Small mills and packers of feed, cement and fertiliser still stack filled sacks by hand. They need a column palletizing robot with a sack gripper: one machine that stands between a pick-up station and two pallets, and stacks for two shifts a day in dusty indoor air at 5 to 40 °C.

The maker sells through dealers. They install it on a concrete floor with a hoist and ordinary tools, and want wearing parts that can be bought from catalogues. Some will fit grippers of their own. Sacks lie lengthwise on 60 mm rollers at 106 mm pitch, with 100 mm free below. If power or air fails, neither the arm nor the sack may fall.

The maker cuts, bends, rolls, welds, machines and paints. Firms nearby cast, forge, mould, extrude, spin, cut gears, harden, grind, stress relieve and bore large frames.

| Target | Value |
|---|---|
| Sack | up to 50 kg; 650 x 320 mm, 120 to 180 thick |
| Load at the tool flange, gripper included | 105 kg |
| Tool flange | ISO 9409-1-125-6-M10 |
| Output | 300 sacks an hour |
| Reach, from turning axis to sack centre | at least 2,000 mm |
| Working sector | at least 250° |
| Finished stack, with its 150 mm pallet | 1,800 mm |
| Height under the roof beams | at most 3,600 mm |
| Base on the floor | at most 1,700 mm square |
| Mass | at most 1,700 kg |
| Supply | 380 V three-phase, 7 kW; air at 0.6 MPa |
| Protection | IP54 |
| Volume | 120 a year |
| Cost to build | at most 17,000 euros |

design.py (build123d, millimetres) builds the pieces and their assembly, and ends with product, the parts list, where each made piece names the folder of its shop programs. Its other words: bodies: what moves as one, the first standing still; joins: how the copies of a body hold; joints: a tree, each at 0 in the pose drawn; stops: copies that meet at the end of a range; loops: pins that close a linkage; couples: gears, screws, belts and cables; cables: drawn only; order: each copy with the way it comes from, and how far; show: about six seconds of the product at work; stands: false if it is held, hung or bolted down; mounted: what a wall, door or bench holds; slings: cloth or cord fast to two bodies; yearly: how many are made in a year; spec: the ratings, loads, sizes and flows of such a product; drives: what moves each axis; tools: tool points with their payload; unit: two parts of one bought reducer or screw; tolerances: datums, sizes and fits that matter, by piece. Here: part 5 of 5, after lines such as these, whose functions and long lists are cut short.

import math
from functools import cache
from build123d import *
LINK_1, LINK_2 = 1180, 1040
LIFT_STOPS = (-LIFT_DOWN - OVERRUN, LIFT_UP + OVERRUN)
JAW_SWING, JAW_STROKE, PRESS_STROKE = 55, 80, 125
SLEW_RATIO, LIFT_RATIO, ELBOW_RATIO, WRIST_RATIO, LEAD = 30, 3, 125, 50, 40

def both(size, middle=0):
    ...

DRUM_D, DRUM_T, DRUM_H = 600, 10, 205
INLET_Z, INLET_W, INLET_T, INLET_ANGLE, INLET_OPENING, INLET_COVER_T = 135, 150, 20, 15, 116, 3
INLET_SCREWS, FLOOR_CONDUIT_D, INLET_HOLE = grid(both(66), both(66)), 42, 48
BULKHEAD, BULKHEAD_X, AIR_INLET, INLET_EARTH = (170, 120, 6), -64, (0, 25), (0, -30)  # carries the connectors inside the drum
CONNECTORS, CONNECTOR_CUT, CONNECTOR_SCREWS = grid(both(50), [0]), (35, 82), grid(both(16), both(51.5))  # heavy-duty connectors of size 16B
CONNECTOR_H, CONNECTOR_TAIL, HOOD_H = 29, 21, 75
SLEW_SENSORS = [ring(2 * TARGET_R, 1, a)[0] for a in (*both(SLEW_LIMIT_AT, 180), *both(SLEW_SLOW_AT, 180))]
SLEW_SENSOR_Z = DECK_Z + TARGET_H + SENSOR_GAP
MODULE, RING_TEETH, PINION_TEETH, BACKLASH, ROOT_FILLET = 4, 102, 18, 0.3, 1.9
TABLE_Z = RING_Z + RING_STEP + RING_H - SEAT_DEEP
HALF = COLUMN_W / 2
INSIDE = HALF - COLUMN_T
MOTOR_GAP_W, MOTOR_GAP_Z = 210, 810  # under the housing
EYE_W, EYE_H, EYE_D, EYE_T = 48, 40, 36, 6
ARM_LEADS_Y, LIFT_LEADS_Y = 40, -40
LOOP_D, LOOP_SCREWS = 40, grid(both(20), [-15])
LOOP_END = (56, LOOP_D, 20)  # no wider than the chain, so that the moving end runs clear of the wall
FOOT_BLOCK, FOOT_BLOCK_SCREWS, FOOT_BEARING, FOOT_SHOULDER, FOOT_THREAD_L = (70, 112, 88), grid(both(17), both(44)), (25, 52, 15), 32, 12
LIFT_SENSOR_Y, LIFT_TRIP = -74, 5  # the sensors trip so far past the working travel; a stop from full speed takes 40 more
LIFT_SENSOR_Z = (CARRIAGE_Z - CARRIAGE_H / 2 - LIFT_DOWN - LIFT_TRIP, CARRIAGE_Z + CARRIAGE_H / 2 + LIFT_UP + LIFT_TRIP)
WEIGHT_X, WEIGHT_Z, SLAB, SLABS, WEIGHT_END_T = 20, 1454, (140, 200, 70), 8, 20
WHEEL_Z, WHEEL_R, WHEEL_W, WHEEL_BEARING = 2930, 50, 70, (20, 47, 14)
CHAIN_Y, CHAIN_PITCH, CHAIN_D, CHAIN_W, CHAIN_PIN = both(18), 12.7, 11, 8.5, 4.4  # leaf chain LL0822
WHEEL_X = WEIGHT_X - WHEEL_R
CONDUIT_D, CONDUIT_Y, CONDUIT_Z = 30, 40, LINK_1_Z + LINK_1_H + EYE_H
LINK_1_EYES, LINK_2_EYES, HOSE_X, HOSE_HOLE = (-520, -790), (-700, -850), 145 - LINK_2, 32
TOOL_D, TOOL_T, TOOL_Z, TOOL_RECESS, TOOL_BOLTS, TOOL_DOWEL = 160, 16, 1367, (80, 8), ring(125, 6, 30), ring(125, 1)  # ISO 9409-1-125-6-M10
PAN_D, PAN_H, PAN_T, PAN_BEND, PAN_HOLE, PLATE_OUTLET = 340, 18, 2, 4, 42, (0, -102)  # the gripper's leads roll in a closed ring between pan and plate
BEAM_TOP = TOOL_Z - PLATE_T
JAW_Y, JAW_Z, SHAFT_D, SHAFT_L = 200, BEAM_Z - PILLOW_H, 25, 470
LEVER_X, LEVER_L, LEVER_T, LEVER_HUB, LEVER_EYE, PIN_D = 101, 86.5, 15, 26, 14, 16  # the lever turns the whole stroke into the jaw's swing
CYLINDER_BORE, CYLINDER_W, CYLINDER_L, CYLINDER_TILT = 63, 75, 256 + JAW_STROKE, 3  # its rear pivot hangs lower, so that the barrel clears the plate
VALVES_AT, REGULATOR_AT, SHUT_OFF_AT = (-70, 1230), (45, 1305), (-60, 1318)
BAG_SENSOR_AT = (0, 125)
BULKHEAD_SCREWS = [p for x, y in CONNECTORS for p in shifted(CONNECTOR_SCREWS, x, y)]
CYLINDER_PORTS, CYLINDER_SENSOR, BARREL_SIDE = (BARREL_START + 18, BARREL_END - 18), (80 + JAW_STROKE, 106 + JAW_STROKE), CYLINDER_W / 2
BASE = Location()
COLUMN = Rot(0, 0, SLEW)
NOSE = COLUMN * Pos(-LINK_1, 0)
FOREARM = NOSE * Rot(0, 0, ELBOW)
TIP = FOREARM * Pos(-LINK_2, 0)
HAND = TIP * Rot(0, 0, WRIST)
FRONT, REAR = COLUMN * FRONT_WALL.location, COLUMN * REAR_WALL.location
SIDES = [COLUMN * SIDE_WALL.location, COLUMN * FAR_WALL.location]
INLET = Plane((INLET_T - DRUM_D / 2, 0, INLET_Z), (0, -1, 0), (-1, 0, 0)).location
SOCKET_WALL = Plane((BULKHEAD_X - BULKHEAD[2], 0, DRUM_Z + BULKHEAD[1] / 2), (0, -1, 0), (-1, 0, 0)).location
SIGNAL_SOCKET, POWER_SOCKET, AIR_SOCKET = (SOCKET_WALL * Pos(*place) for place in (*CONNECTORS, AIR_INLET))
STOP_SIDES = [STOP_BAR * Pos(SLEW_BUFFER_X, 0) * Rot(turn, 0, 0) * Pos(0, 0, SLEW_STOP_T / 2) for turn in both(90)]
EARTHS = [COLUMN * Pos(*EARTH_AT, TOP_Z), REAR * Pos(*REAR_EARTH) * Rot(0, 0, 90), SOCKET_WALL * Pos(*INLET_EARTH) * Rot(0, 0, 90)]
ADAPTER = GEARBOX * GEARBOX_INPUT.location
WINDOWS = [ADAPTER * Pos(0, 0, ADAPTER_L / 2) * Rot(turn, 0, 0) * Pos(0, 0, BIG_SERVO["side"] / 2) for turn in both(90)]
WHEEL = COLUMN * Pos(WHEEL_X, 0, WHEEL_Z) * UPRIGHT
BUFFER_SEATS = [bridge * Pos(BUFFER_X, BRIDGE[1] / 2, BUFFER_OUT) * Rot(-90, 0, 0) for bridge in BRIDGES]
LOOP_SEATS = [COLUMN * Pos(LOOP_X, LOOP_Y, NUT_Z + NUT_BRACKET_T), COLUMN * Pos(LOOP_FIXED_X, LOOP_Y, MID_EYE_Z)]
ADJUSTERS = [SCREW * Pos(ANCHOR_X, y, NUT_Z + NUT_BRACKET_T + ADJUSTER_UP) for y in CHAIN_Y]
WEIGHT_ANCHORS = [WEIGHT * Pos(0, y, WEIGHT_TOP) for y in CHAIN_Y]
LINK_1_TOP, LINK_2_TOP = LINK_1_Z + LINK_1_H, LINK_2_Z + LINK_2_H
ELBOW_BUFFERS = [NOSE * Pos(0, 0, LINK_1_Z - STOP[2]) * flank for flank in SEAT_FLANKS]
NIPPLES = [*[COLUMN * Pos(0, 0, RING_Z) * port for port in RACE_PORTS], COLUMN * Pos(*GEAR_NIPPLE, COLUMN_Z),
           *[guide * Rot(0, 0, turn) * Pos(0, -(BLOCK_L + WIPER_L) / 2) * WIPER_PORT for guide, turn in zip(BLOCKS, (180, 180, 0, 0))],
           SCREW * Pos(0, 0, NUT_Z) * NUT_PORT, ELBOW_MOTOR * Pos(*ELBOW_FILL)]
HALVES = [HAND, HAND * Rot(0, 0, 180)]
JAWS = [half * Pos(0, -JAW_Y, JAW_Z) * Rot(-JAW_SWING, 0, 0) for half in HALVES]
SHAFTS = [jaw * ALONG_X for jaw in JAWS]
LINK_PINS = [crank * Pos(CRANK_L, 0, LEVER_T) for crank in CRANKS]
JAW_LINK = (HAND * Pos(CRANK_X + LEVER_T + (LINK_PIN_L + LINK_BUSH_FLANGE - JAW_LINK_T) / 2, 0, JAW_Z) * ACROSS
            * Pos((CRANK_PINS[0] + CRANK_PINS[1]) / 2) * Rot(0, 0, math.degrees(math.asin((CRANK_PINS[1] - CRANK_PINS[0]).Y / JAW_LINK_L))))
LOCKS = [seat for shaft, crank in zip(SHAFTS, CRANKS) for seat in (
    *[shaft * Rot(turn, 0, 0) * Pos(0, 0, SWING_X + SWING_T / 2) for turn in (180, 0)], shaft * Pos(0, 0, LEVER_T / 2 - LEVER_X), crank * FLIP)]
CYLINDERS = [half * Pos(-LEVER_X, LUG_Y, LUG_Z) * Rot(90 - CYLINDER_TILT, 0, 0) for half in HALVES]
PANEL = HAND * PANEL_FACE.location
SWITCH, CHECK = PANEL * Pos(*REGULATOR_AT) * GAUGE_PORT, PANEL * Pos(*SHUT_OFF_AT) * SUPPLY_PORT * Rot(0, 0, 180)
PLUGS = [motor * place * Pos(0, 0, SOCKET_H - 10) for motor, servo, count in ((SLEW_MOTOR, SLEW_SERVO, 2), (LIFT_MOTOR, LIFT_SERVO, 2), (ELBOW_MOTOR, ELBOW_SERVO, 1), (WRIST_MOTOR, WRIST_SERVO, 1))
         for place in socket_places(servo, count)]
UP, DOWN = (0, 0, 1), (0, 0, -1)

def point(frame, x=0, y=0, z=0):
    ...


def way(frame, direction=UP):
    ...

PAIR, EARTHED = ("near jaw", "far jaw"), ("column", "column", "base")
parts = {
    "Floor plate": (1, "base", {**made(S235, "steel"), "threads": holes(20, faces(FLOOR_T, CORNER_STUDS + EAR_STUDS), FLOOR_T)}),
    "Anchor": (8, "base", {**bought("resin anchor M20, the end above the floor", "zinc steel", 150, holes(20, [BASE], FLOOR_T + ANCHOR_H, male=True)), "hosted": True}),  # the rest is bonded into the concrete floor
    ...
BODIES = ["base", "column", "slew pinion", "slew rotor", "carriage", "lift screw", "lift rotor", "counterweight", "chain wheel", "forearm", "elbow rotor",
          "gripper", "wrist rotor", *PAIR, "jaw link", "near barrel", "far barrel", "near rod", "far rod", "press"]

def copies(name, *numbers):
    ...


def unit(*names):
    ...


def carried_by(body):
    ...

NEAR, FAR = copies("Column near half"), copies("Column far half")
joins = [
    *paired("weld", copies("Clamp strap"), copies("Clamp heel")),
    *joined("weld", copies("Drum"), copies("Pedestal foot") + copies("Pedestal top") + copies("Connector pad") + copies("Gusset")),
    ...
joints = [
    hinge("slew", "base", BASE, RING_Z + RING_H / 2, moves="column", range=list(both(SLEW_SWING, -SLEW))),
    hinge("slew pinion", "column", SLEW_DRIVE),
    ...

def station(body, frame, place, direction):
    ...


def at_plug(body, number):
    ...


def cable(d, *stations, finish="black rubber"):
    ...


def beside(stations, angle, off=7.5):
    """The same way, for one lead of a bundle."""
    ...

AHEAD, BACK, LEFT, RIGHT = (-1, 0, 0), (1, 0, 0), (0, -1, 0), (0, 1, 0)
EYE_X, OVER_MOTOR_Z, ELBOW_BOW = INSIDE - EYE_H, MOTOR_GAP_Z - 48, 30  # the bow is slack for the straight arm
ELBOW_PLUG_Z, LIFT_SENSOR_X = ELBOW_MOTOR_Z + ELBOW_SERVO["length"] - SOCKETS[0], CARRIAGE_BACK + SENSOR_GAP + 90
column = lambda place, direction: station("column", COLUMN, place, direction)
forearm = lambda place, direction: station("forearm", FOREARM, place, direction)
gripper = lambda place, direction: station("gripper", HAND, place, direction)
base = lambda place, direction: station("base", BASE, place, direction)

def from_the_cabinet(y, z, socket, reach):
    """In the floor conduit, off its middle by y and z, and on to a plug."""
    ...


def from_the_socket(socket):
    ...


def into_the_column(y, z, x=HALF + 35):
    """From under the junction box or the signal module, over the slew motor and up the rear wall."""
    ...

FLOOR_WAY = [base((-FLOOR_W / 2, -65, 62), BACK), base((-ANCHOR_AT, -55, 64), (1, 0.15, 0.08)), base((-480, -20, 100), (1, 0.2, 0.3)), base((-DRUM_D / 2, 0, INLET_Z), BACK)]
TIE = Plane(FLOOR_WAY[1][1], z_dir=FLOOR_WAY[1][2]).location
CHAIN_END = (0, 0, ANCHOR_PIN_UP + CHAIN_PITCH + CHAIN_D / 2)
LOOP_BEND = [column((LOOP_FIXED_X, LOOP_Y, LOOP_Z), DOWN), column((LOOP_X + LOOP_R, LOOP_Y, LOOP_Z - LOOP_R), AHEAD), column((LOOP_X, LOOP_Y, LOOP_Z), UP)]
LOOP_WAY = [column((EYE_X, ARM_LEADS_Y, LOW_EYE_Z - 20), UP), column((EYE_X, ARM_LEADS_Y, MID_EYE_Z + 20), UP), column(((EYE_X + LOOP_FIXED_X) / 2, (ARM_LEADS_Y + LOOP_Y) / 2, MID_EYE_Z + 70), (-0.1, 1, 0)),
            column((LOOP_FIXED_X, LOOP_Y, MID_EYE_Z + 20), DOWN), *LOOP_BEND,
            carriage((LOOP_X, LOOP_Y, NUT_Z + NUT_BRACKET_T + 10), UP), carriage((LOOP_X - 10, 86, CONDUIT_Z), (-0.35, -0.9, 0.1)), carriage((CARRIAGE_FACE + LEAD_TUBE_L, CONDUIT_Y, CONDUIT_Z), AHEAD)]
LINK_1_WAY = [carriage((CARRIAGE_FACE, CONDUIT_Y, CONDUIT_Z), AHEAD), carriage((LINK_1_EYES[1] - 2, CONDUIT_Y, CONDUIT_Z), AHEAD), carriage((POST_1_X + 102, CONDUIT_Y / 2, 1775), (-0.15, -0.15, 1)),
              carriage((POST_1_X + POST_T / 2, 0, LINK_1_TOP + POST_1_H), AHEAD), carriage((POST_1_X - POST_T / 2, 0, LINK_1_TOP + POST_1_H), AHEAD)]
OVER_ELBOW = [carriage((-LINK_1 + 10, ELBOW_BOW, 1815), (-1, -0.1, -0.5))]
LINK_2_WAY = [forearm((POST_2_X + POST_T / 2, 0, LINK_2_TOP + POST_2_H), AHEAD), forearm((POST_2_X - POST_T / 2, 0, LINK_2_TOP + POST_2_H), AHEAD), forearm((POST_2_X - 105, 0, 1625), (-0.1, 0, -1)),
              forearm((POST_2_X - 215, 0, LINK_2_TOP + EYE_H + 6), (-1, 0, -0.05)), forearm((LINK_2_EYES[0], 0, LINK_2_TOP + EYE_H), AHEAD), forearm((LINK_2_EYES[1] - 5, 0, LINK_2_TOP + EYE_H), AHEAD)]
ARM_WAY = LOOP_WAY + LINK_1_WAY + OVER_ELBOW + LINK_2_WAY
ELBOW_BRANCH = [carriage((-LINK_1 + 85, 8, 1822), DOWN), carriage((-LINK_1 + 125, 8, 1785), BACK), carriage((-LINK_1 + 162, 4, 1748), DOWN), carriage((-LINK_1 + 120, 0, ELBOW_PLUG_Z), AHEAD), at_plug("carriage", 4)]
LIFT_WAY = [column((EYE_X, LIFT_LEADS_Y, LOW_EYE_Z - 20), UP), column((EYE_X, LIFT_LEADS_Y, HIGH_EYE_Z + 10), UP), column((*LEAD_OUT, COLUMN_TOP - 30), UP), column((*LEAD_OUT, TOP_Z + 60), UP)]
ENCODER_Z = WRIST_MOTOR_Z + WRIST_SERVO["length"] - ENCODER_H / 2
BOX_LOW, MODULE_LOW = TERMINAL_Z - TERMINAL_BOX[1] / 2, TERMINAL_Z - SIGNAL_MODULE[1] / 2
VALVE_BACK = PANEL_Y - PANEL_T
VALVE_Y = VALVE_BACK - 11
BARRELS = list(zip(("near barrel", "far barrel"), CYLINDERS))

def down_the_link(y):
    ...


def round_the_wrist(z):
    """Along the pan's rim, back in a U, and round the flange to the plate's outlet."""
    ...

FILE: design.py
def from_the_pan(x):
    return gripper((x, PLATE_OUTLET[1], BEAM_TOP), DOWN)


def from_the_valves(valve, up, x, z):
    """Through the panel's window and under the jaw's shaft."""
    return [gripper((VALVES_AT[0] + 20 * (valve - 1), VALVE_BACK, VALVES_AT[1] + up), RIGHT), gripper((x, -JAW_Y, z), RIGHT)]


def to_port(barrel, port):
    return station(*BARRELS[barrel], (0, -BARREL_SIDE - 12, CYLINDER_PORTS[port]), RIGHT)


def air_tube(*stations):
    return cable(8, *stations)


def earth_wire(k, *stations):
    return cable(5, station(EARTHED[k], EARTHS[k], (18, 0, 3.5), BACK), *stations, finish="#7fa52f plastic")


# Supply, from the cabinet through the conduit to three plugs inside the pedestal:
#   In the cabinet 380 V three-phase, 7 kW, behind a 20 A breaker, feeds four fused servo drives and a braking resistor; 24 V 8 A, fused; air 0.6 MPa.
#   The stop buttons and gate switches work a two-channel safety relay there (stop category 1): the lift stops on a ramp of 5.5 m/s2 and the other drives at their peak torque, in 0.5 s at most;
#   then the relay cuts their torque and drops all four spring-applied brakes. It cuts the valves' 24 V at once. A lost supply drops the brakes too.
#   Power trunk, 25 x 1.5 mm2, screened (four motor lines, four brake lines, earth): base connector to the junction box's power compartment.
#   Signal trunk, 12 screened pairs (four encoders, fieldbus, 24 V for sensors and for valves): signal connector to its other compartment; bus and 24 V on to the signal module.
#   Slew motor 2 kW, 6 A, 18 A peak, with 24 V brake: drive 1, power lead and encoder lead from the junction box.
#   Lift motor 3 kW, 9 A, 27 A peak, with 24 V brake of 12 N m: drive 2, power lead and encoder lead up the rear wall.
#   Elbow motor 1.5 kW, 5 A, 15 A peak, with 24 V brake: drive 3, one hybrid lead (power, brake and encoder) through the energy chain and the conduit.
#   Wrist motor 0.4 kW, 1.5 A, 5 A peak, with 24 V brake: drive 4, one hybrid lead the same way, split for the encoder at the end of the conduit.
#   Slew and lift sensors: six ports of the signal module. A limit sensor stops the robot; so does a slew that passes its sensor at 116 degrees too fast to end at 141.
#   The elbow's and the wrist's drives watch their absolute encoders in the same way, and slow down ahead of the ends of their ranges.
#   Valve block: IO-Link on the seventh port. Its node drives the six coils (the two jaw valves together) and reads bag sensor, cylinder sensors and pressure switch.
#   Earth: pedestal, column and top plate have a stud each, the housing toothed washers, and each link the earth core of its motor.
# Air: bulkhead, feed-throughs, check valve, shut-off valve, regulator, valve block, cylinders. Check valve and bistable valves keep the jaws shut without power or air;
#   locking the shut-off valve vents all three cylinders back through the regulator, whose gauge shows it. The tubes stand among the cables
cables = [
    cable(FLOOR_CONDUIT_D, *FLOOR_WAY),
    cable(FLOOR_CONDUIT_D + 2, *[station("base", TIE, (0, 0, z), UP) for z in both(3)], finish="white plastic"),  # a tie round the conduit
    cable(22, *from_the_cabinet(-7, 0, POWER_SOCKET, CONNECTOR_H + HOOD_H)),
    cable(14, *from_the_cabinet(10, -4, SIGNAL_SOCKET, CONNECTOR_H + HOOD_H)),
    cable(10, *from_the_cabinet(7, 9, AIR_SOCKET, 20)),
    # A slack turn in the drum takes up the slew's twist.
    cable(22, from_the_socket(POWER_SOCKET), base((45, -72, 100), BACK), base((120, 0, 110), RIGHT), base((50, 74, 125), (-1, 0, 0.25)), base((-22, 22, 190), (-0.2, -0.65, 0.75)),
          column((-2, -20, TABLE_Z), (0.2, -0.12, 1)), column((58, -50, 408), (0.8, -0.5, 0.45)), column((140, -88, 440), (1, -0.1, 0.35)), column((HALF + 65, -88, 570), UP), column((HALF + 65, -88, BOX_LOW), UP)),
    cable(14, from_the_socket(SIGNAL_SOCKET), base((50, 95, 65), BACK), base((155, 0, 50), LEFT), base((70, -105, 52), AHEAD), base((12, -55, 55), RIGHT), base((14, 14, 125), (0, 0.25, 1)),
          column((0, 22, TABLE_Z), UP), column((55, 42, 385), (1, 0.5, 0.3)), column((125, 88, 415), (1, 0.1, 0.4)), column((HALF + 60, 84, 540), UP), column((HALF + 60, 84, 690), UP), column((HALF + 85, 8, BOX_LOW), UP)),
    cable(6, column((HALF + 45, 10, BOX_LOW), DOWN), column((HALF + 45, 32, BOX_LOW - 22), RIGHT), column((HALF + 45, 54, MODULE_LOW), UP)),
    *[cable(d, column((HALF + 70, y, BOX_LOW), DOWN), column((x - 42, y, 768 - 6 * k), (1, 0, -0.3)), column((x, y / 2, z), DOWN), at_plug("column", k)) for k, d, x, y, z in ((0, 7, 318, -10, 736), (1, 11, 332, -45, 685))],
    *[cable(d, *into_the_column(LIFT_LEADS_Y + y, BOX_LOW), *beside(LIFT_WAY, turn, 6), column((x, 95 + y, 3205), UP), column((x, 47, 3255), LEFT), at_plug("column", k))
      for k, d, turn, x, y in ((2, 7, 45, 148, 7), (3, 11, 225, 72, -7))],
    earth_wire(0, column((72, -108, 3055), (0.1, 0.15, 1)), column((100, -60, 3200), (0.8, 1, 0)), column((125, -25, 3170), DOWN)),
    earth_wire(1, column((HALF + 15, -96, BOX_LOW), UP)),
    earth_wire(2, base((BULKHEAD_X - 14, 0, 98), (-0.6, -0.2, 1)), station("base", POWER_SOCKET, (-21.5, 12, 16), BACK)),
    *[cable(CHAIN_W, station("carriage", head, CHAIN_END, UP), column((WHEEL_X - WHEEL_R, y, WHEEL_Z), UP), station("chain wheel", COLUMN, (WHEEL_X, y, WHEEL_Z + WHEEL_R), BACK),
            column((WEIGHT_X, y, WHEEL_Z), DOWN), station("counterweight", tail, CHAIN_END, DOWN), finish="blackened steel") for y, head, tail in zip(CHAIN_Y, ADJUSTERS, WEIGHT_ANCHORS)],
    cable(LOOP_D, station("column", LOOP_SEATS[1], (0, 0, -LOOP_END[2]), DOWN), *LOOP_BEND, station("carriage", LOOP_SEATS[0], (0, 0, -LOOP_END[2]), UP), finish="black plastic"),
    cable(CONDUIT_D, *LINK_1_WAY, *OVER_ELBOW, *LINK_2_WAY),
    cable(22, *ELBOW_BRANCH[:-1]),
    cable(11, *into_the_column(12, BOX_LOW), *beside(LOOP_WAY + LINK_1_WAY, 270), *ELBOW_BRANCH),
    cable(9, *into_the_column(-4, BOX_LOW), *beside(ARM_WAY, 180), at_plug("forearm", 5)),
    cable(6, forearm((LINK_2_EYES[1] - 5, 0, LINK_2_TOP + EYE_H + 8), AHEAD), forearm((95 - LINK_2, -22, ENCODER_Z - 22), (-0.7, -0.1, 0.7)), forearm((37 - LINK_2, -12, ENCODER_Z), AHEAD)),
    cable(7, *into_the_column(64, MODULE_LOW, HALF + 28), *beside(ARM_WAY, 0), *down_the_link(-6)),
    cable(10, from_the_socket(AIR_SOCKET), base((-5, -4, 135), (1, -0.1, 1)), base((28, -5, 220), UP), column((26, 0, TABLE_Z), UP), column((62, 30, 412), (0.8, 0.6, 0.4)), column((EYE_X, 90, 520), UP),
          column((EYE_X, 90, MOTOR_GAP_Z), UP), *beside(ARM_WAY, 90), *down_the_link(5)),
    cable(7, *round_the_wrist(TOOL_Z + 11.5)),
    air_tube(*round_the_wrist(TOOL_Z + 4)),
    cable(7, from_the_pan(5), gripper((2, -135, 1318), LEFT), gripper((-5, -205, 1312), (0, -1, -0.25)), gripper((-5, -245, 1270), (0.1, -0.3, -1)), gripper((0, VALVE_Y + 5, 1228), (0, -1, -0.5)),
          gripper((-37, VALVE_Y - 22, 1215), AHEAD)),
    air_tube(from_the_pan(-5), gripper((-18, -130, 1320), (-0.5, -1, 0)), gripper((-50, -205, 1340), (-0.3, -1, 0.4)), station("gripper", CHECK, (0, -14, 26), RIGHT)),
    air_tube(gripper((SHUT_OFF_AT[0] + 19, VALVE_Y - 10, SHUT_OFF_AT[1] - 8), BACK), gripper((REGULATOR_AT[0] - 20, VALVE_Y - 8, REGULATOR_AT[1]), BACK)),
    air_tube(gripper((REGULATOR_AT[0], VALVE_Y, REGULATOR_AT[1] - 32), DOWN), gripper((REGULATOR_AT[0] - 27, VALVE_Y, VALVES_AT[1] + 16), AHEAD), gripper((VALVES_AT[0] + 33, VALVE_Y, VALVES_AT[1] + 16), AHEAD)),
    air_tube(*from_the_valves(0, 10, -78, 1203), gripper((-LEVER_X, -95, 1222), RIGHT), to_port(0, 1)),
    air_tube(*from_the_valves(0, -4, -76, 1193), gripper((-LEVER_X, 75, 1205), RIGHT), to_port(0, 0)),
    air_tube(*from_the_valves(1, 10, -58, 1203), gripper((-15, -110, 1265), (0.3, 0.6, 0.7)), gripper((0, -46.5, 1290), RIGHT)),
    air_tube(*from_the_valves(1, -4, -56, 1193), gripper((0, -46.5, 1195), RIGHT)),
    air_tube(*from_the_valves(2, 10, -38, 1203), gripper((50, -135, 1206), (1, 0.4, 0)), to_port(1, 0)),
    air_tube(*from_the_valves(2, -4, -36, 1193), gripper((60, -100, 1196), (0.7, 1, 0)), gripper((LEVER_X, -15, 1215), RIGHT), to_port(1, 1)),
    cable(4, *from_the_valves(0, -16, -78, 1184), gripper((-84, -95, 1250), (0, 1, 0.5)), station(*BARRELS[0], (15, -BARREL_SIDE - 2, CYLINDER_SENSOR[1]), DOWN)),
    cable(4, *from_the_valves(2, -16, -38, 1184), gripper((72, -80, 1235), (0.4, 1, 0.7)), station(*BARRELS[1], (15, -BARREL_SIDE - 2, CYLINDER_SENSOR[0]), UP)),
    cable(4, *from_the_valves(1, -16, -58, 1184), gripper((-42, -60, 1215), (0, 1, 0.5)), gripper((-40, 90, 1335), RIGHT), gripper((-9, BAG_SENSOR_AT[1], 1340), BACK)),
    cable(4, station("gripper", SWITCH, (0, 0, 38), UP), gripper((-26, VALVE_Y - 22, 1315), DOWN), gripper((-45, VALVE_Y - 22, VALVES_AT[1] + 32), DOWN)),
    *[cable(4, column((x, y, SLEW_SENSOR_Z + 60), UP), column((x - 10, y + 35, 395 + 5 * k), RIGHT), column((-10, 140, 395 + 5 * k), BACK), column((INSIDE, 96, 450 + 6 * k), (1, 0, 0.5)),
            column((HALF + 24 + 8 * k, 98, 560), UP), column((HALF + 24 + 8 * k, 94, MODULE_LOW), UP)) for k, (x, y) in enumerate(SLEW_SENSORS)],
    cable(4, column((LIFT_SENSOR_X, LIFT_SENSOR_Y, LIFT_SENSOR_Z[0]), BACK), column((-70, -150, 680), BACK), column((90, -150, 730), BACK), column((INSIDE, -78, 750), (1, 1, 0)),
          column((HALF + 48, 20, 752), RIGHT), column((HALF + 48, 78, MODULE_LOW), UP)),
    cable(4, *into_the_column(78, MODULE_LOW, HALF + 28), *beside(LIFT_WAY[:2], 135, 9), column((100, -110, 2870), (-0.6, -1, 0)), column((-30, -145, 2850), (-1, 0, -0.4)),
          column((-105, -100, 2740), (-0.3, 0.6, -1)), column((LIFT_SENSOR_X, LIFT_SENSOR_Y, LIFT_SENSOR_Z[1]), AHEAD)),
]


# ---- Order of assembly; every screw of a drive, a link or the gripper goes in with medium threadlocker
def put(what, frame=BASE, direction=UP, travel=60):
    """what: a piece's name for all its copies, a group's, or a list of copies."""
    return {"put": what if isinstance(what, list) else [what] if what[0] == "@" else copies(what), "from": way(frame, direction), "travel": travel}


def first(what):
    return {"put": what if isinstance(what, list) else [what] if what[0] == "@" else copies(what)}


def singly(name, frames, direction=UP, travel=60):
    return [put([copy], frame, direction, travel) for copy, frame in zip(copies(name), frames)]


def group(name, *steps):
    return {"group": name, "steps": list(steps)}


def motor(axis):
    return unit(*[f"{axis} {part}" for part in ("motor", "motor shaft", "stator", "brake", "encoder")])


def moved(what, frame, *moves):
    return {"put": what, "path": [[round(v * Vector(move).length, 3) for v in way(frame, move)] for move in moves]}


def by_the_hand_hole(what, out, x, y):
    """Off the bulkhead, across to the middle of the drum's opening, and through it."""
    return moved(what, SOCKET_WALL, (0, 0, out), (-x, INLET_Z - SOCKET_WALL.position.Z - y, 0), (0, 0, DRUM_D / 2))


def earthing(k, *moves):
    return [moved(copies(name, k), EARTHS[k - 1], *moves) for name in ("Earth lock washer", "Earth lug", "Earth screw")]


def nipples(*numbers):
    return [put(copies("Grease nipple", k), NIPPLES[k - 1], UP, 8) for k in numbers]


def jaw_steps(k):
    """One jaw, built on its shaft; its locking bushes are tightened last, with the jaw against its buffers."""
    jaw, shaft = JAWS[k], SHAFTS[k]
    share = lambda name, *numbers: [copies(name)[k * parts[name][0] // 2 + i] for i in numbers or range(parts[name][0] // 2)]
    locked = lambda hub, i, side, travel: (group(f"{PAIR[k]} hub {i}", first(hub), put(share("Locking bush", i), LOCKS[4 * k + i], UP, 25)), put(f"@{PAIR[k]} hub {i}", shaft, side, travel))
    return group(
        PAIR[k], first(share("Jaw shaft")), *locked(share("Jaw crank"), 3, DOWN, 290), *locked(share("Jaw lever"), 2, DOWN, 170),
        *[put(share("Pillow block", i) + share("Bearing insert", i), shaft, side, 110) for i, side in enumerate((DOWN, UP))], put(share("Insert screw"), jaw, DOWN, 20),
        *[step for i, side in enumerate((DOWN, UP)) for step in locked(share("Swing arm", i), i, side, 45)],
        put(share("Upper bar") + share("Lower bar"), jaw, RIGHT), put(share("Bar screw"), jaw, RIGHT), put(share("Tine"), jaw, DOWN, 140), put(share("Tine screw"), jaw, LEFT))


def link_steps(link, frame, eyes):
    return [put(copies(f"{link} link side", 1), frame, LEFT), put(copies(f"{link} link side", 2), frame, RIGHT), put(copies(f"{link} link deck", 2), frame, UP, 40),
            put(f"{link} link rib"), put(copies("Conduit eye", *eyes))]


order = [
    first("Floor plate"), put("Anchor"), put("Anchor washer"), put("Anchor nut"), put("Foot stud"),
    group("pedestal", first("Pedestal foot"), put("Bulkhead"), put("Drum", travel=130), put("Connector pad", INLET), put("Gusset", travel=220), put("Slew stop", travel=90), put("Pedestal top"),
          put("Sensor target"), *earthing(3, (0, 0, 20))),
    put("@pedestal", travel=140),
    *[step for k in range(1, 5) for step in (group(f"clamp {k}", first(copies("Clamp strap", k)), put(copies("Clamp heel", k), BASE, DOWN)), put(f"@clamp {k}", travel=120))],
    put("Foot washer", travel=110), put("Foot nut", travel=110),
    *[by_the_hand_hole(unit(*pair), 32, 0.6 * x, y) for pair, (x, y) in zip((("Signal connector", "Signal plug"), ("Base connector", "Power plug")), CONNECTORS)],
    *[by_the_hand_hole([copy], 125, *place) for copy, place in zip(copies("Connector screw"), BULKHEAD_SCREWS)], by_the_hand_hole(copies("Air bulkhead"), 130, *AIR_INLET),
    put("Inlet cover", INLET), put("Inlet cover screw", INLET), put("Inlet grommet", INLET, UP, 15),
    *singly("Slew buffer", STOP_SIDES, UP, 20), put(unit("Slewing inner ring", "Slewing outer ring")), put("Inner ring screw"), *nipples(1, 2),

    group("column", first(NEAR), put("Screw shelf", COLUMN, RIGHT, 100), put(copies("Column eye", 3, 4, 5), COLUMN, AHEAD), put(copies("Corner lug", 1, 3)),
          group("far half", first(FAR), put("Partition", COLUMN, AHEAD), put("Loop lug"), put(copies("Column eye", 1, 2), COLUMN, AHEAD), put(copies("Corner lug", 2, 4))),
          put("@far half", COLUMN, RIGHT, 120),
          put("Turntable", BASE, DOWN), put("Skirt", BASE, DOWN), put("Slew dog", BASE, DOWN), put("Side rib"), put("Front rib"), put("Rail pad", FRONT),
          put(copies("Eye grommet", *range(1, 6)), travel=15)),
    put("@column", travel=180), put("Turntable screw"), put("Turntable plug", travel=15), *nipples(3),
    *[moved([copy], COLUMN, (0, 0, 190), (0, -y, 0), (-200, 0, 0)) for copy, (_, y) in zip(copies("Slew sensor"), SLEW_SENSORS)],
    group("slew drive", first(unit("Slew reducer", "Slew output", "Slew input")), put("Drive plate", BASE, DOWN, 80), put("Slew reducer screw", BASE, DOWN),
          put("Pinion", BASE, DOWN), put("Pinion washer", BASE, DOWN), put("Pinion screw", BASE, DOWN)),
    moved(["@slew drive"], COLUMN, (0, 0, 95), (160, 0, 0)), moved(copies("Drive plate screw"), COLUMN, (0, 0, 45), (200, 0, 0)),
    moved(motor("Slew"), COLUMN, (0, 0, 58), (160, 0, 0)), put("Slew motor screw", travel=230),
    put("Rail", FRONT), put("Rail screw", FRONT), put("Lift sensor", FRONT, UP, 100), put("Foot block", FRONT, UP, 120), put("Foot block screw"),
    *[step for k in (1, 3, 2, 4) for step in (
        group(f"block {k}", first(copies("Guide block", k)), put(copies("Block wiper", 2 * k - 1), BASE, DOWN), put(copies("Wiper screw", 4 * k - 3, 4 * k - 2), BASE, DOWN),
              put(copies("Block wiper", 2 * k)), put(copies("Wiper screw", 4 * k - 1, 4 * k))), put(f"@block {k}", travel=1500))], *nipples(4, 5, 6, 7),
    group("screw", first(unit("Ball screw", "Ball nut")), put("Nut bracket", travel=1600), put("Ball nut screw", BASE, DOWN), put("Cable arm"), put("Cable arm screw"), *nipples(8),
          *[step for k in (1, 2) for step in (group(f"adjuster {k}", first(copies("Chain adjuster", k)), put(copies("Adjuster nut", k), BASE, DOWN, 90)), put(f"@adjuster {k}", travel=80))],
          put(copies("Adjuster nut", 3, 4), BASE, DOWN, 30),
          # A setting ring keeps the outer spacer in line with the outer rings while the lock nut is tightened.
          put(copies("Foot bearing inner", 2) + copies("Foot bearing outer", 2), BASE, DOWN, 100), put("Foot inner spacer", BASE, DOWN, 80), put("Foot outer spacer", BASE, DOWN, 80),
          put(unit("Foot bearing inner", "Foot bearing outer"), BASE, DOWN), put("Foot lock nut", BASE, DOWN)),
    put("@screw", travel=2400), put("Carriage plate", FRONT), put("Block screw", FRONT), put("Nut shim", travel=220), put("Nut bracket screw", FRONT),
    {"put": unit("Energy chain moving end", "Energy chain fixed end"), "in_place": "threaded"}, moved(copies("Energy chain screw"), COLUMN, (0, 0, 60), (0, -70, 0), (0, 0, 1500)),
    put("Buffer bridge", FRONT), put("Bridge screw", FRONT), put("Buffer stud", BASE, DOWN), put("Buffer post", BASE, DOWN), *singly("Lift buffer", BUFFER_SEATS),
    put("Guide rod", travel=2700), put("Weight buffer", travel=2700),
    # The counterweight hangs in the hoist until its chains are pinned.
    group("weight", first(copies("Weight end", 1)), put(copies("Weight bush", 1, 2)), *singly("Weight slab", [BASE] * SLABS), put(copies("Weight end", 2)), put(copies("Weight bush", 3, 4)),
          put("Tie rod", travel=650), put(copies("Tie nut", 1, 2)), put(copies("Tie nut", 3, 4), BASE, DOWN), put("Chain anchor")),
    put("@weight", travel=1560),
    group("head", first("Top plate"), put("Wheel hanger", BASE, DOWN), put("Hanger screw"),
          group("wheel", first("Chain wheel"), put(unit("Wheel bearing outer", "Wheel bearing inner"), WHEEL), put("Wheel sleeve", WHEEL, DOWN),
                put(copies("Wheel bearing outer", 2) + copies("Wheel bearing inner", 2), WHEEL, DOWN)),
          put("@wheel", BASE, DOWN, 120), put("Wheel spacer", BASE, DOWN), put("Wheel axle", WHEEL, DOWN, 130), put("Axle washer", WHEEL), put("Axle screw", WHEEL), put("Top grommet")),
    # The top plate is tightened with the nut at the top of its travel, and its dowels reamed there; the foot block with the nut at the bottom.
    put("@head", travel=150), put("Top plate screw"), put("Top dowel"), put("Guide rod screw"), *earthing(1, (0, 0, 20)),
    *[{"put": list(ends), "in_place": "threaded"} for ends in zip(copies("Leaf chain head"), copies("Leaf chain tail"))],
    group("cartridge", first("Bearing cartridge"), put("Screw seal", BASE, DOWN)), put("@cartridge", travel=140),
    put(unit("Thrust bearing outer", "Thrust bearing inner"), travel=120), put("Lock nut", travel=90), put("Bearing cap", travel=90), put("Cartridge screw"),
    put(unit("Lift gearbox", "Lift output", "Lift input"), travel=100), put("Gearbox screw"), put("Lift adapter", ADAPTER, UP, 80), put(motor("Lift"), ADAPTER, UP, 70), put("Lift motor screw", ADAPTER, UP, 110),
    *singly("Window plug", WINDOWS, UP, 15),

    group("first link", first("Elbow housing"), put(copies("First link deck", 1), COLUMN, BACK), *link_steps("First", COLUMN, (1, 2)), put("Root flange", COLUMN, BACK), put("High post"),
          put("Buffer seat", BASE, DOWN)),
    # Root flange and carriage plate are a matched pair: screwed together on the bench, their dowel holes are reamed through both from the plate's back.
    put("@first link", FRONT), put("Root dowel", FRONT), put("Root screw", FRONT), put("Conduit gland", FRONT), put("Lead tube", FRONT, UP, 150),
    *[step for k, flank in enumerate(ELBOW_BUFFERS, 1) for step in (put(copies("Elbow buffer", k), flank), put(copies("Elbow buffer screw", 2 * k - 1, 2 * k), flank))],
    put(copies("Eye grommet", 6, 7) + copies("Post grommet", 1), COLUMN, BACK, 30),
    group("elbow reducer", first(unit("Elbow reducer", "Elbow output", "Elbow input")), put(copies("Elbow O-ring", 2))), put("@elbow reducer", BASE, DOWN, 100), put("Elbow reducer screw", BASE, DOWN),
    put("Drain plug", BASE, DOWN),

    group("adapter", first("Elbow adapter"), put("Elbow seal", BASE, DOWN), put(copies("Elbow O-ring", 1), BASE, DOWN)), put("@adapter", travel=100), put("Elbow adapter screw", travel=90), *nipples(9),
    put(motor("Elbow"), travel=120), put("Elbow motor screw", travel=170), *singly("Elbow lid", [NOSE, NOSE * Rot(0, 0, 180)], RIGHT, 100), put("Elbow lid screw"),
    group("second link", first("Elbow hub"), put(copies("Second link deck", 1), FOREARM, AHEAD), put("Wrist housing", FOREARM, AHEAD), *link_steps("Second", FOREARM, (3, 4)), put("Low post"),
          put("Stop block")),
    put("@second link", BASE, DOWN), put("Elbow hub screw", BASE, DOWN, 120), put("Hub lid", BASE, DOWN), put("Hub lid screw", BASE, DOWN),
    put(copies("Eye grommet", 8, 9) + copies("Post grommet", 2), FOREARM, BACK, 30), put("Link grommet", travel=15), put("Feed-through", BASE, DOWN),
    put(unit("Wrist reducer", "Wrist output", "Wrist input"), BASE, DOWN, 100), put("Wrist reducer screw", BASE, DOWN),
    put(motor("Wrist"), travel=70), put("Wrist motor screw", travel=130), *singly("Wrist lid", [TIP, TIP * Rot(0, 0, 180)], RIGHT, 100), put("Wrist lid screw"),
    put("Lead pan", BASE, DOWN), put("Pan screw", BASE, DOWN), put("Tool flange", BASE, DOWN), put("Tool flange screw", BASE, DOWN), put("Tool dowel", BASE, DOWN),

    group("gripper", first("Gripper plate"), put("Cylinder lug", BASE, DOWN), put("Lug screw"), put(unit("Press cylinder", "Press ram"), BASE, DOWN), put("Press cylinder screw"),
          put("Centring boss"), put("Plate feed-through"), put("Bag sensor", BASE, DOWN), put("Gripper beam", BASE, DOWN), put("Slot nut", HAND, LEFT, 700),
          put(copies("Slot washer", *range(1, 9))), put("Beam screw"),
          put(copies("Beam cap", 1, 2), HAND, LEFT), put(copies("Beam cap", 3, 4), HAND, RIGHT), put("Buffer block", BASE, DOWN),
          put(copies("Slot washer", *range(9, 17)), BASE, DOWN), put("Buffer block screw", BASE, DOWN),
          *[step for k, half in enumerate(HALVES, 1) for step in (
              put(copies("Jaw cylinder", k) + copies("Jaw rod", k) + copies("Cylinder sensor", k), BASE, DOWN, 220), put(copies("Lug pin", k), half, BACK, 58), put(copies("Lug pin clip", k), BASE, DOWN, 20))],
          *[step for k in range(2) for step in (jaw_steps(k), put("@" + PAIR[k], BASE, DOWN, 120))], put("Pillow block washer", BASE, DOWN, 10), put("Pillow block screw", BASE, DOWN, 35),
          *[step for k, half in enumerate(HALVES, 1) for step in (put(copies("Lever pin", k), half, BACK, 45), put(copies("Lever pin clip", k), BASE, UP, 20))],
          group("jaw link", first("Jaw link"), put("Link bush", JAW_LINK, DOWN)), put("@jaw link", BASE, DOWN, 160), moved(copies("Link pin"), HAND, (26, 0, 0), (0, 0, -160)),
          put("Jaw buffer"), put("Valve panel", HAND, LEFT, 100),
          *[step for k, side in ((1, BACK), (3, AHEAD)) for step in (put(copies("Slot washer", 16 + k, 17 + k), HAND, side, 10), put(copies("Panel screw", k, k + 1), HAND, side, 25))],
          put("Valve block", PANEL), put("Silencer", BASE, DOWN, 12), put(unit("Regulator", "Gauge dial"), PANEL), put("Shut-off valve", PANEL), put("Valve screw", PANEL), put("Valve nut", PANEL, DOWN, 8),
          put("Check valve", CHECK, UP, 12), put("Pressure switch", SWITCH, UP, 12), put("Press plate", BASE, DOWN), put("Press plate screw", BASE, DOWN)),
    put("@gripper", BASE, DOWN), put("Gripper screw", BASE, DOWN, 230),

    *singly("Servo plug", PLUGS, UP, 15), put("Junction box", REAR), put("Signal module", REAR), put("Terminal screw", REAR), *earthing(2, (0, 0, 20)), *singly("Side cup", SIDES),
    put("Bellows bracket", FRONT), put("Bracket screw", FRONT), put("Bellows frame", FRONT, UP, 130), put(copies("Frame screw", 1, 2, 3), BASE, DOWN), put(copies("Frame screw", 4, 5, 6)),
    put("Lower bellows", FRONT, UP, 130), put("Upper bellows", FRONT, UP, 130), put("Rear cover", REAR), put("Cover screw", REAR),
    *[step for k, side in enumerate(SIDES, 1) for step in (group(f"hatch {k}", first(copies("Hatch", k)), put(copies("Hatch pull", k), side)), put(f"@hatch {k}", side),
                                                           put(copies("Hatch screw", *range(4 * k - 3, 4 * k + 1)), side))],
    group("housing", first("Housing back"), put("Housing near side", COLUMN, LEFT), put("Housing far side", COLUMN, RIGHT)), put("@housing", REAR, UP, 200), put("Housing washer", REAR), put("Housing screw", REAR),
]

product = {
    "name": "Column palletizing robot",
    "yearly": 120,
    "pieces": {name: piece if "bought" in piece else {"folder": name.lower().replace(" ", "_"), **piece} for name, (_, _, piece) in parts.items()},
    "bodies": {body: carried_by(body) for body in BODIES},
    "joins": joins,
    "joints": joints,
    # Slew and elbow meet their buffers two or three degrees past their ranges; the jaws close to the end of the cylinders' stroke.
    "stops": [{"joint": "lift", "at": end, "between": ["Nut bracket-1", f"Lift buffer-{k}"]} for k, end in enumerate(LIFT_STOPS, 1)]
    + [{"joint": PAIR[k // 2], "at": 0, "between": [f"Swing arm-{k + 1}", f"Jaw buffer-{k + 1}"]} for k in range(4)],
    "loops": [{"between": [f"{side} rod", f"{side} jaw"], "at": point(cylinder, 0, 0, CYLINDER_L), "axis": way(cylinder, BACK)} for side, cylinder in zip(("near", "far"), CYLINDERS)]
    + [{"between": ["jaw link", "far jaw"], "at": point(LINK_PINS[1]), "axis": way(LINK_PINS[1])}],
    "couples": [
        {"follows": "slew pinion", "drive": "slew", "ratio": -RING_TEETH / PINION_TEETH, "between": ["Pinion-1", "Slewing inner ring-1"]},
        {"follows": "slew rotor", "drive": "slew pinion", "ratio": SLEW_RATIO, "between": ["Slew input-1", "Slew output-1"], "unit": True},
        {"follows": "lift screw", "drive": "lift", "ratio": -360 / LEAD, "between": ["Ball screw-1", "Ball nut-1"], "unit": True},
        {"follows": "lift rotor", "drive": "lift screw", "ratio": LIFT_RATIO, "between": ["Lift input-1", "Lift output-1"], "unit": True},
        {"follows": "counterweight", "drive": "lift", "ratio": -1, "cable": True},  # through the leaf chains
        {"follows": "chain wheel", "drive": "lift", "ratio": -math.degrees(1 / WHEEL_R), "cable": True},
        {"follows": "elbow rotor", "drive": "elbow", "ratio": ELBOW_RATIO, "between": ["Elbow input-1", "Elbow output-1"], "unit": True},
        {"follows": "wrist rotor", "drive": "wrist", "ratio": WRIST_RATIO, "between": ["Wrist input-1", "Wrist output-1"], "unit": True},
    ],
    "slings": [[cover, "column", "carriage"] for cover in unit("Lower bellows", "Upper bellows")],  # these fold between their ends and carry nothing
    "drives": [
        {"joint": "slew", "by": motor("Slew")[:2], "rated": 970, "peak": 2400, "speed": 90, "brake": True},  # 6.4 N m x 170 x 0.9
        {"joint": "lift", "by": motor("Lift")[:2], "rated": 3800, "peak": 9500, "speed": 660, "brake": True},  # 9.55 N m x 3 on a lead of 40, x 0.85; run at 3 m/s2
        {"joint": "elbow", "by": motor("Elbow")[:2], "rated": 475, "peak": 1230, "speed": 140, "brake": True},  # 4.77 N m x 125 x 0.8; the peak is the reducer's
        {"joint": "wrist", "by": motor("Wrist")[:2], "rated": 54, "peak": 160, "speed": 200, "brake": True},  # 1.27 N m x 50 x 0.85
        *[{"joint": jaw, "by": [f"Jaw cylinder-{k}", f"Jaw rod-{k}"], "rated": 125, "peak": 140, "speed": 110} for k, jaw in enumerate(PAIR, 1)],  # 1870 N at 0.6 MPa on an arm of 75, x 0.9
        {"joint": "press", "by": unit("Press cylinder", "Press ram"), "rated": 265, "peak": 295, "speed": 300},  # bore 25 at 0.6 MPa, x 0.9
    ],
    "tools": [{"on": "Tool flange-1", "at": point(HAND, 0, 0, TOOL_Z), "payload_kg": 105}],  # this gripper of 53 and a bag of 50
    "cables": cables,
    "order": order,
    "show": [
        {"move": {"lift": -450, "elbow": 25, "wrist": -20}, "seconds": 1.1},
        {"move": {"near jaw": JAW_SWING}, "seconds": 0.5},
        {"move": {"press": 90}, "seconds": 0.3},
        {"move": {"lift": 420, "slew": 100, "elbow": -80, "wrist": 90}, "seconds": 2.0},
        {"move": {"lift": 250}, "seconds": 0.5},
        {"move": {"near jaw": 0, "press": 0}, "seconds": 0.5},
        {"move": {"lift": 0, "slew": 0, "elbow": 0, "wrist": 0}, "seconds": 1.7},
    ],
    "tolerances": {"Foot block": {"features": [{"at": [0, 0, FOOT_BLOCK[2] / 2], "d": FOOT_BEARING[1], "size": "H6"}]},  # the outer rings slide without rocking
                   "together": [["Carriage plate", "Root flange"]]},
    "stands": False,
    "mounted": ["Floor plate-1", *copies("Anchor")],
    "spec": {"grams": 1_500_000, "volts": 380, "watts": 7000, "ip": 54, "mates": [["Tool flange-1", "PCD 125"]]},
}
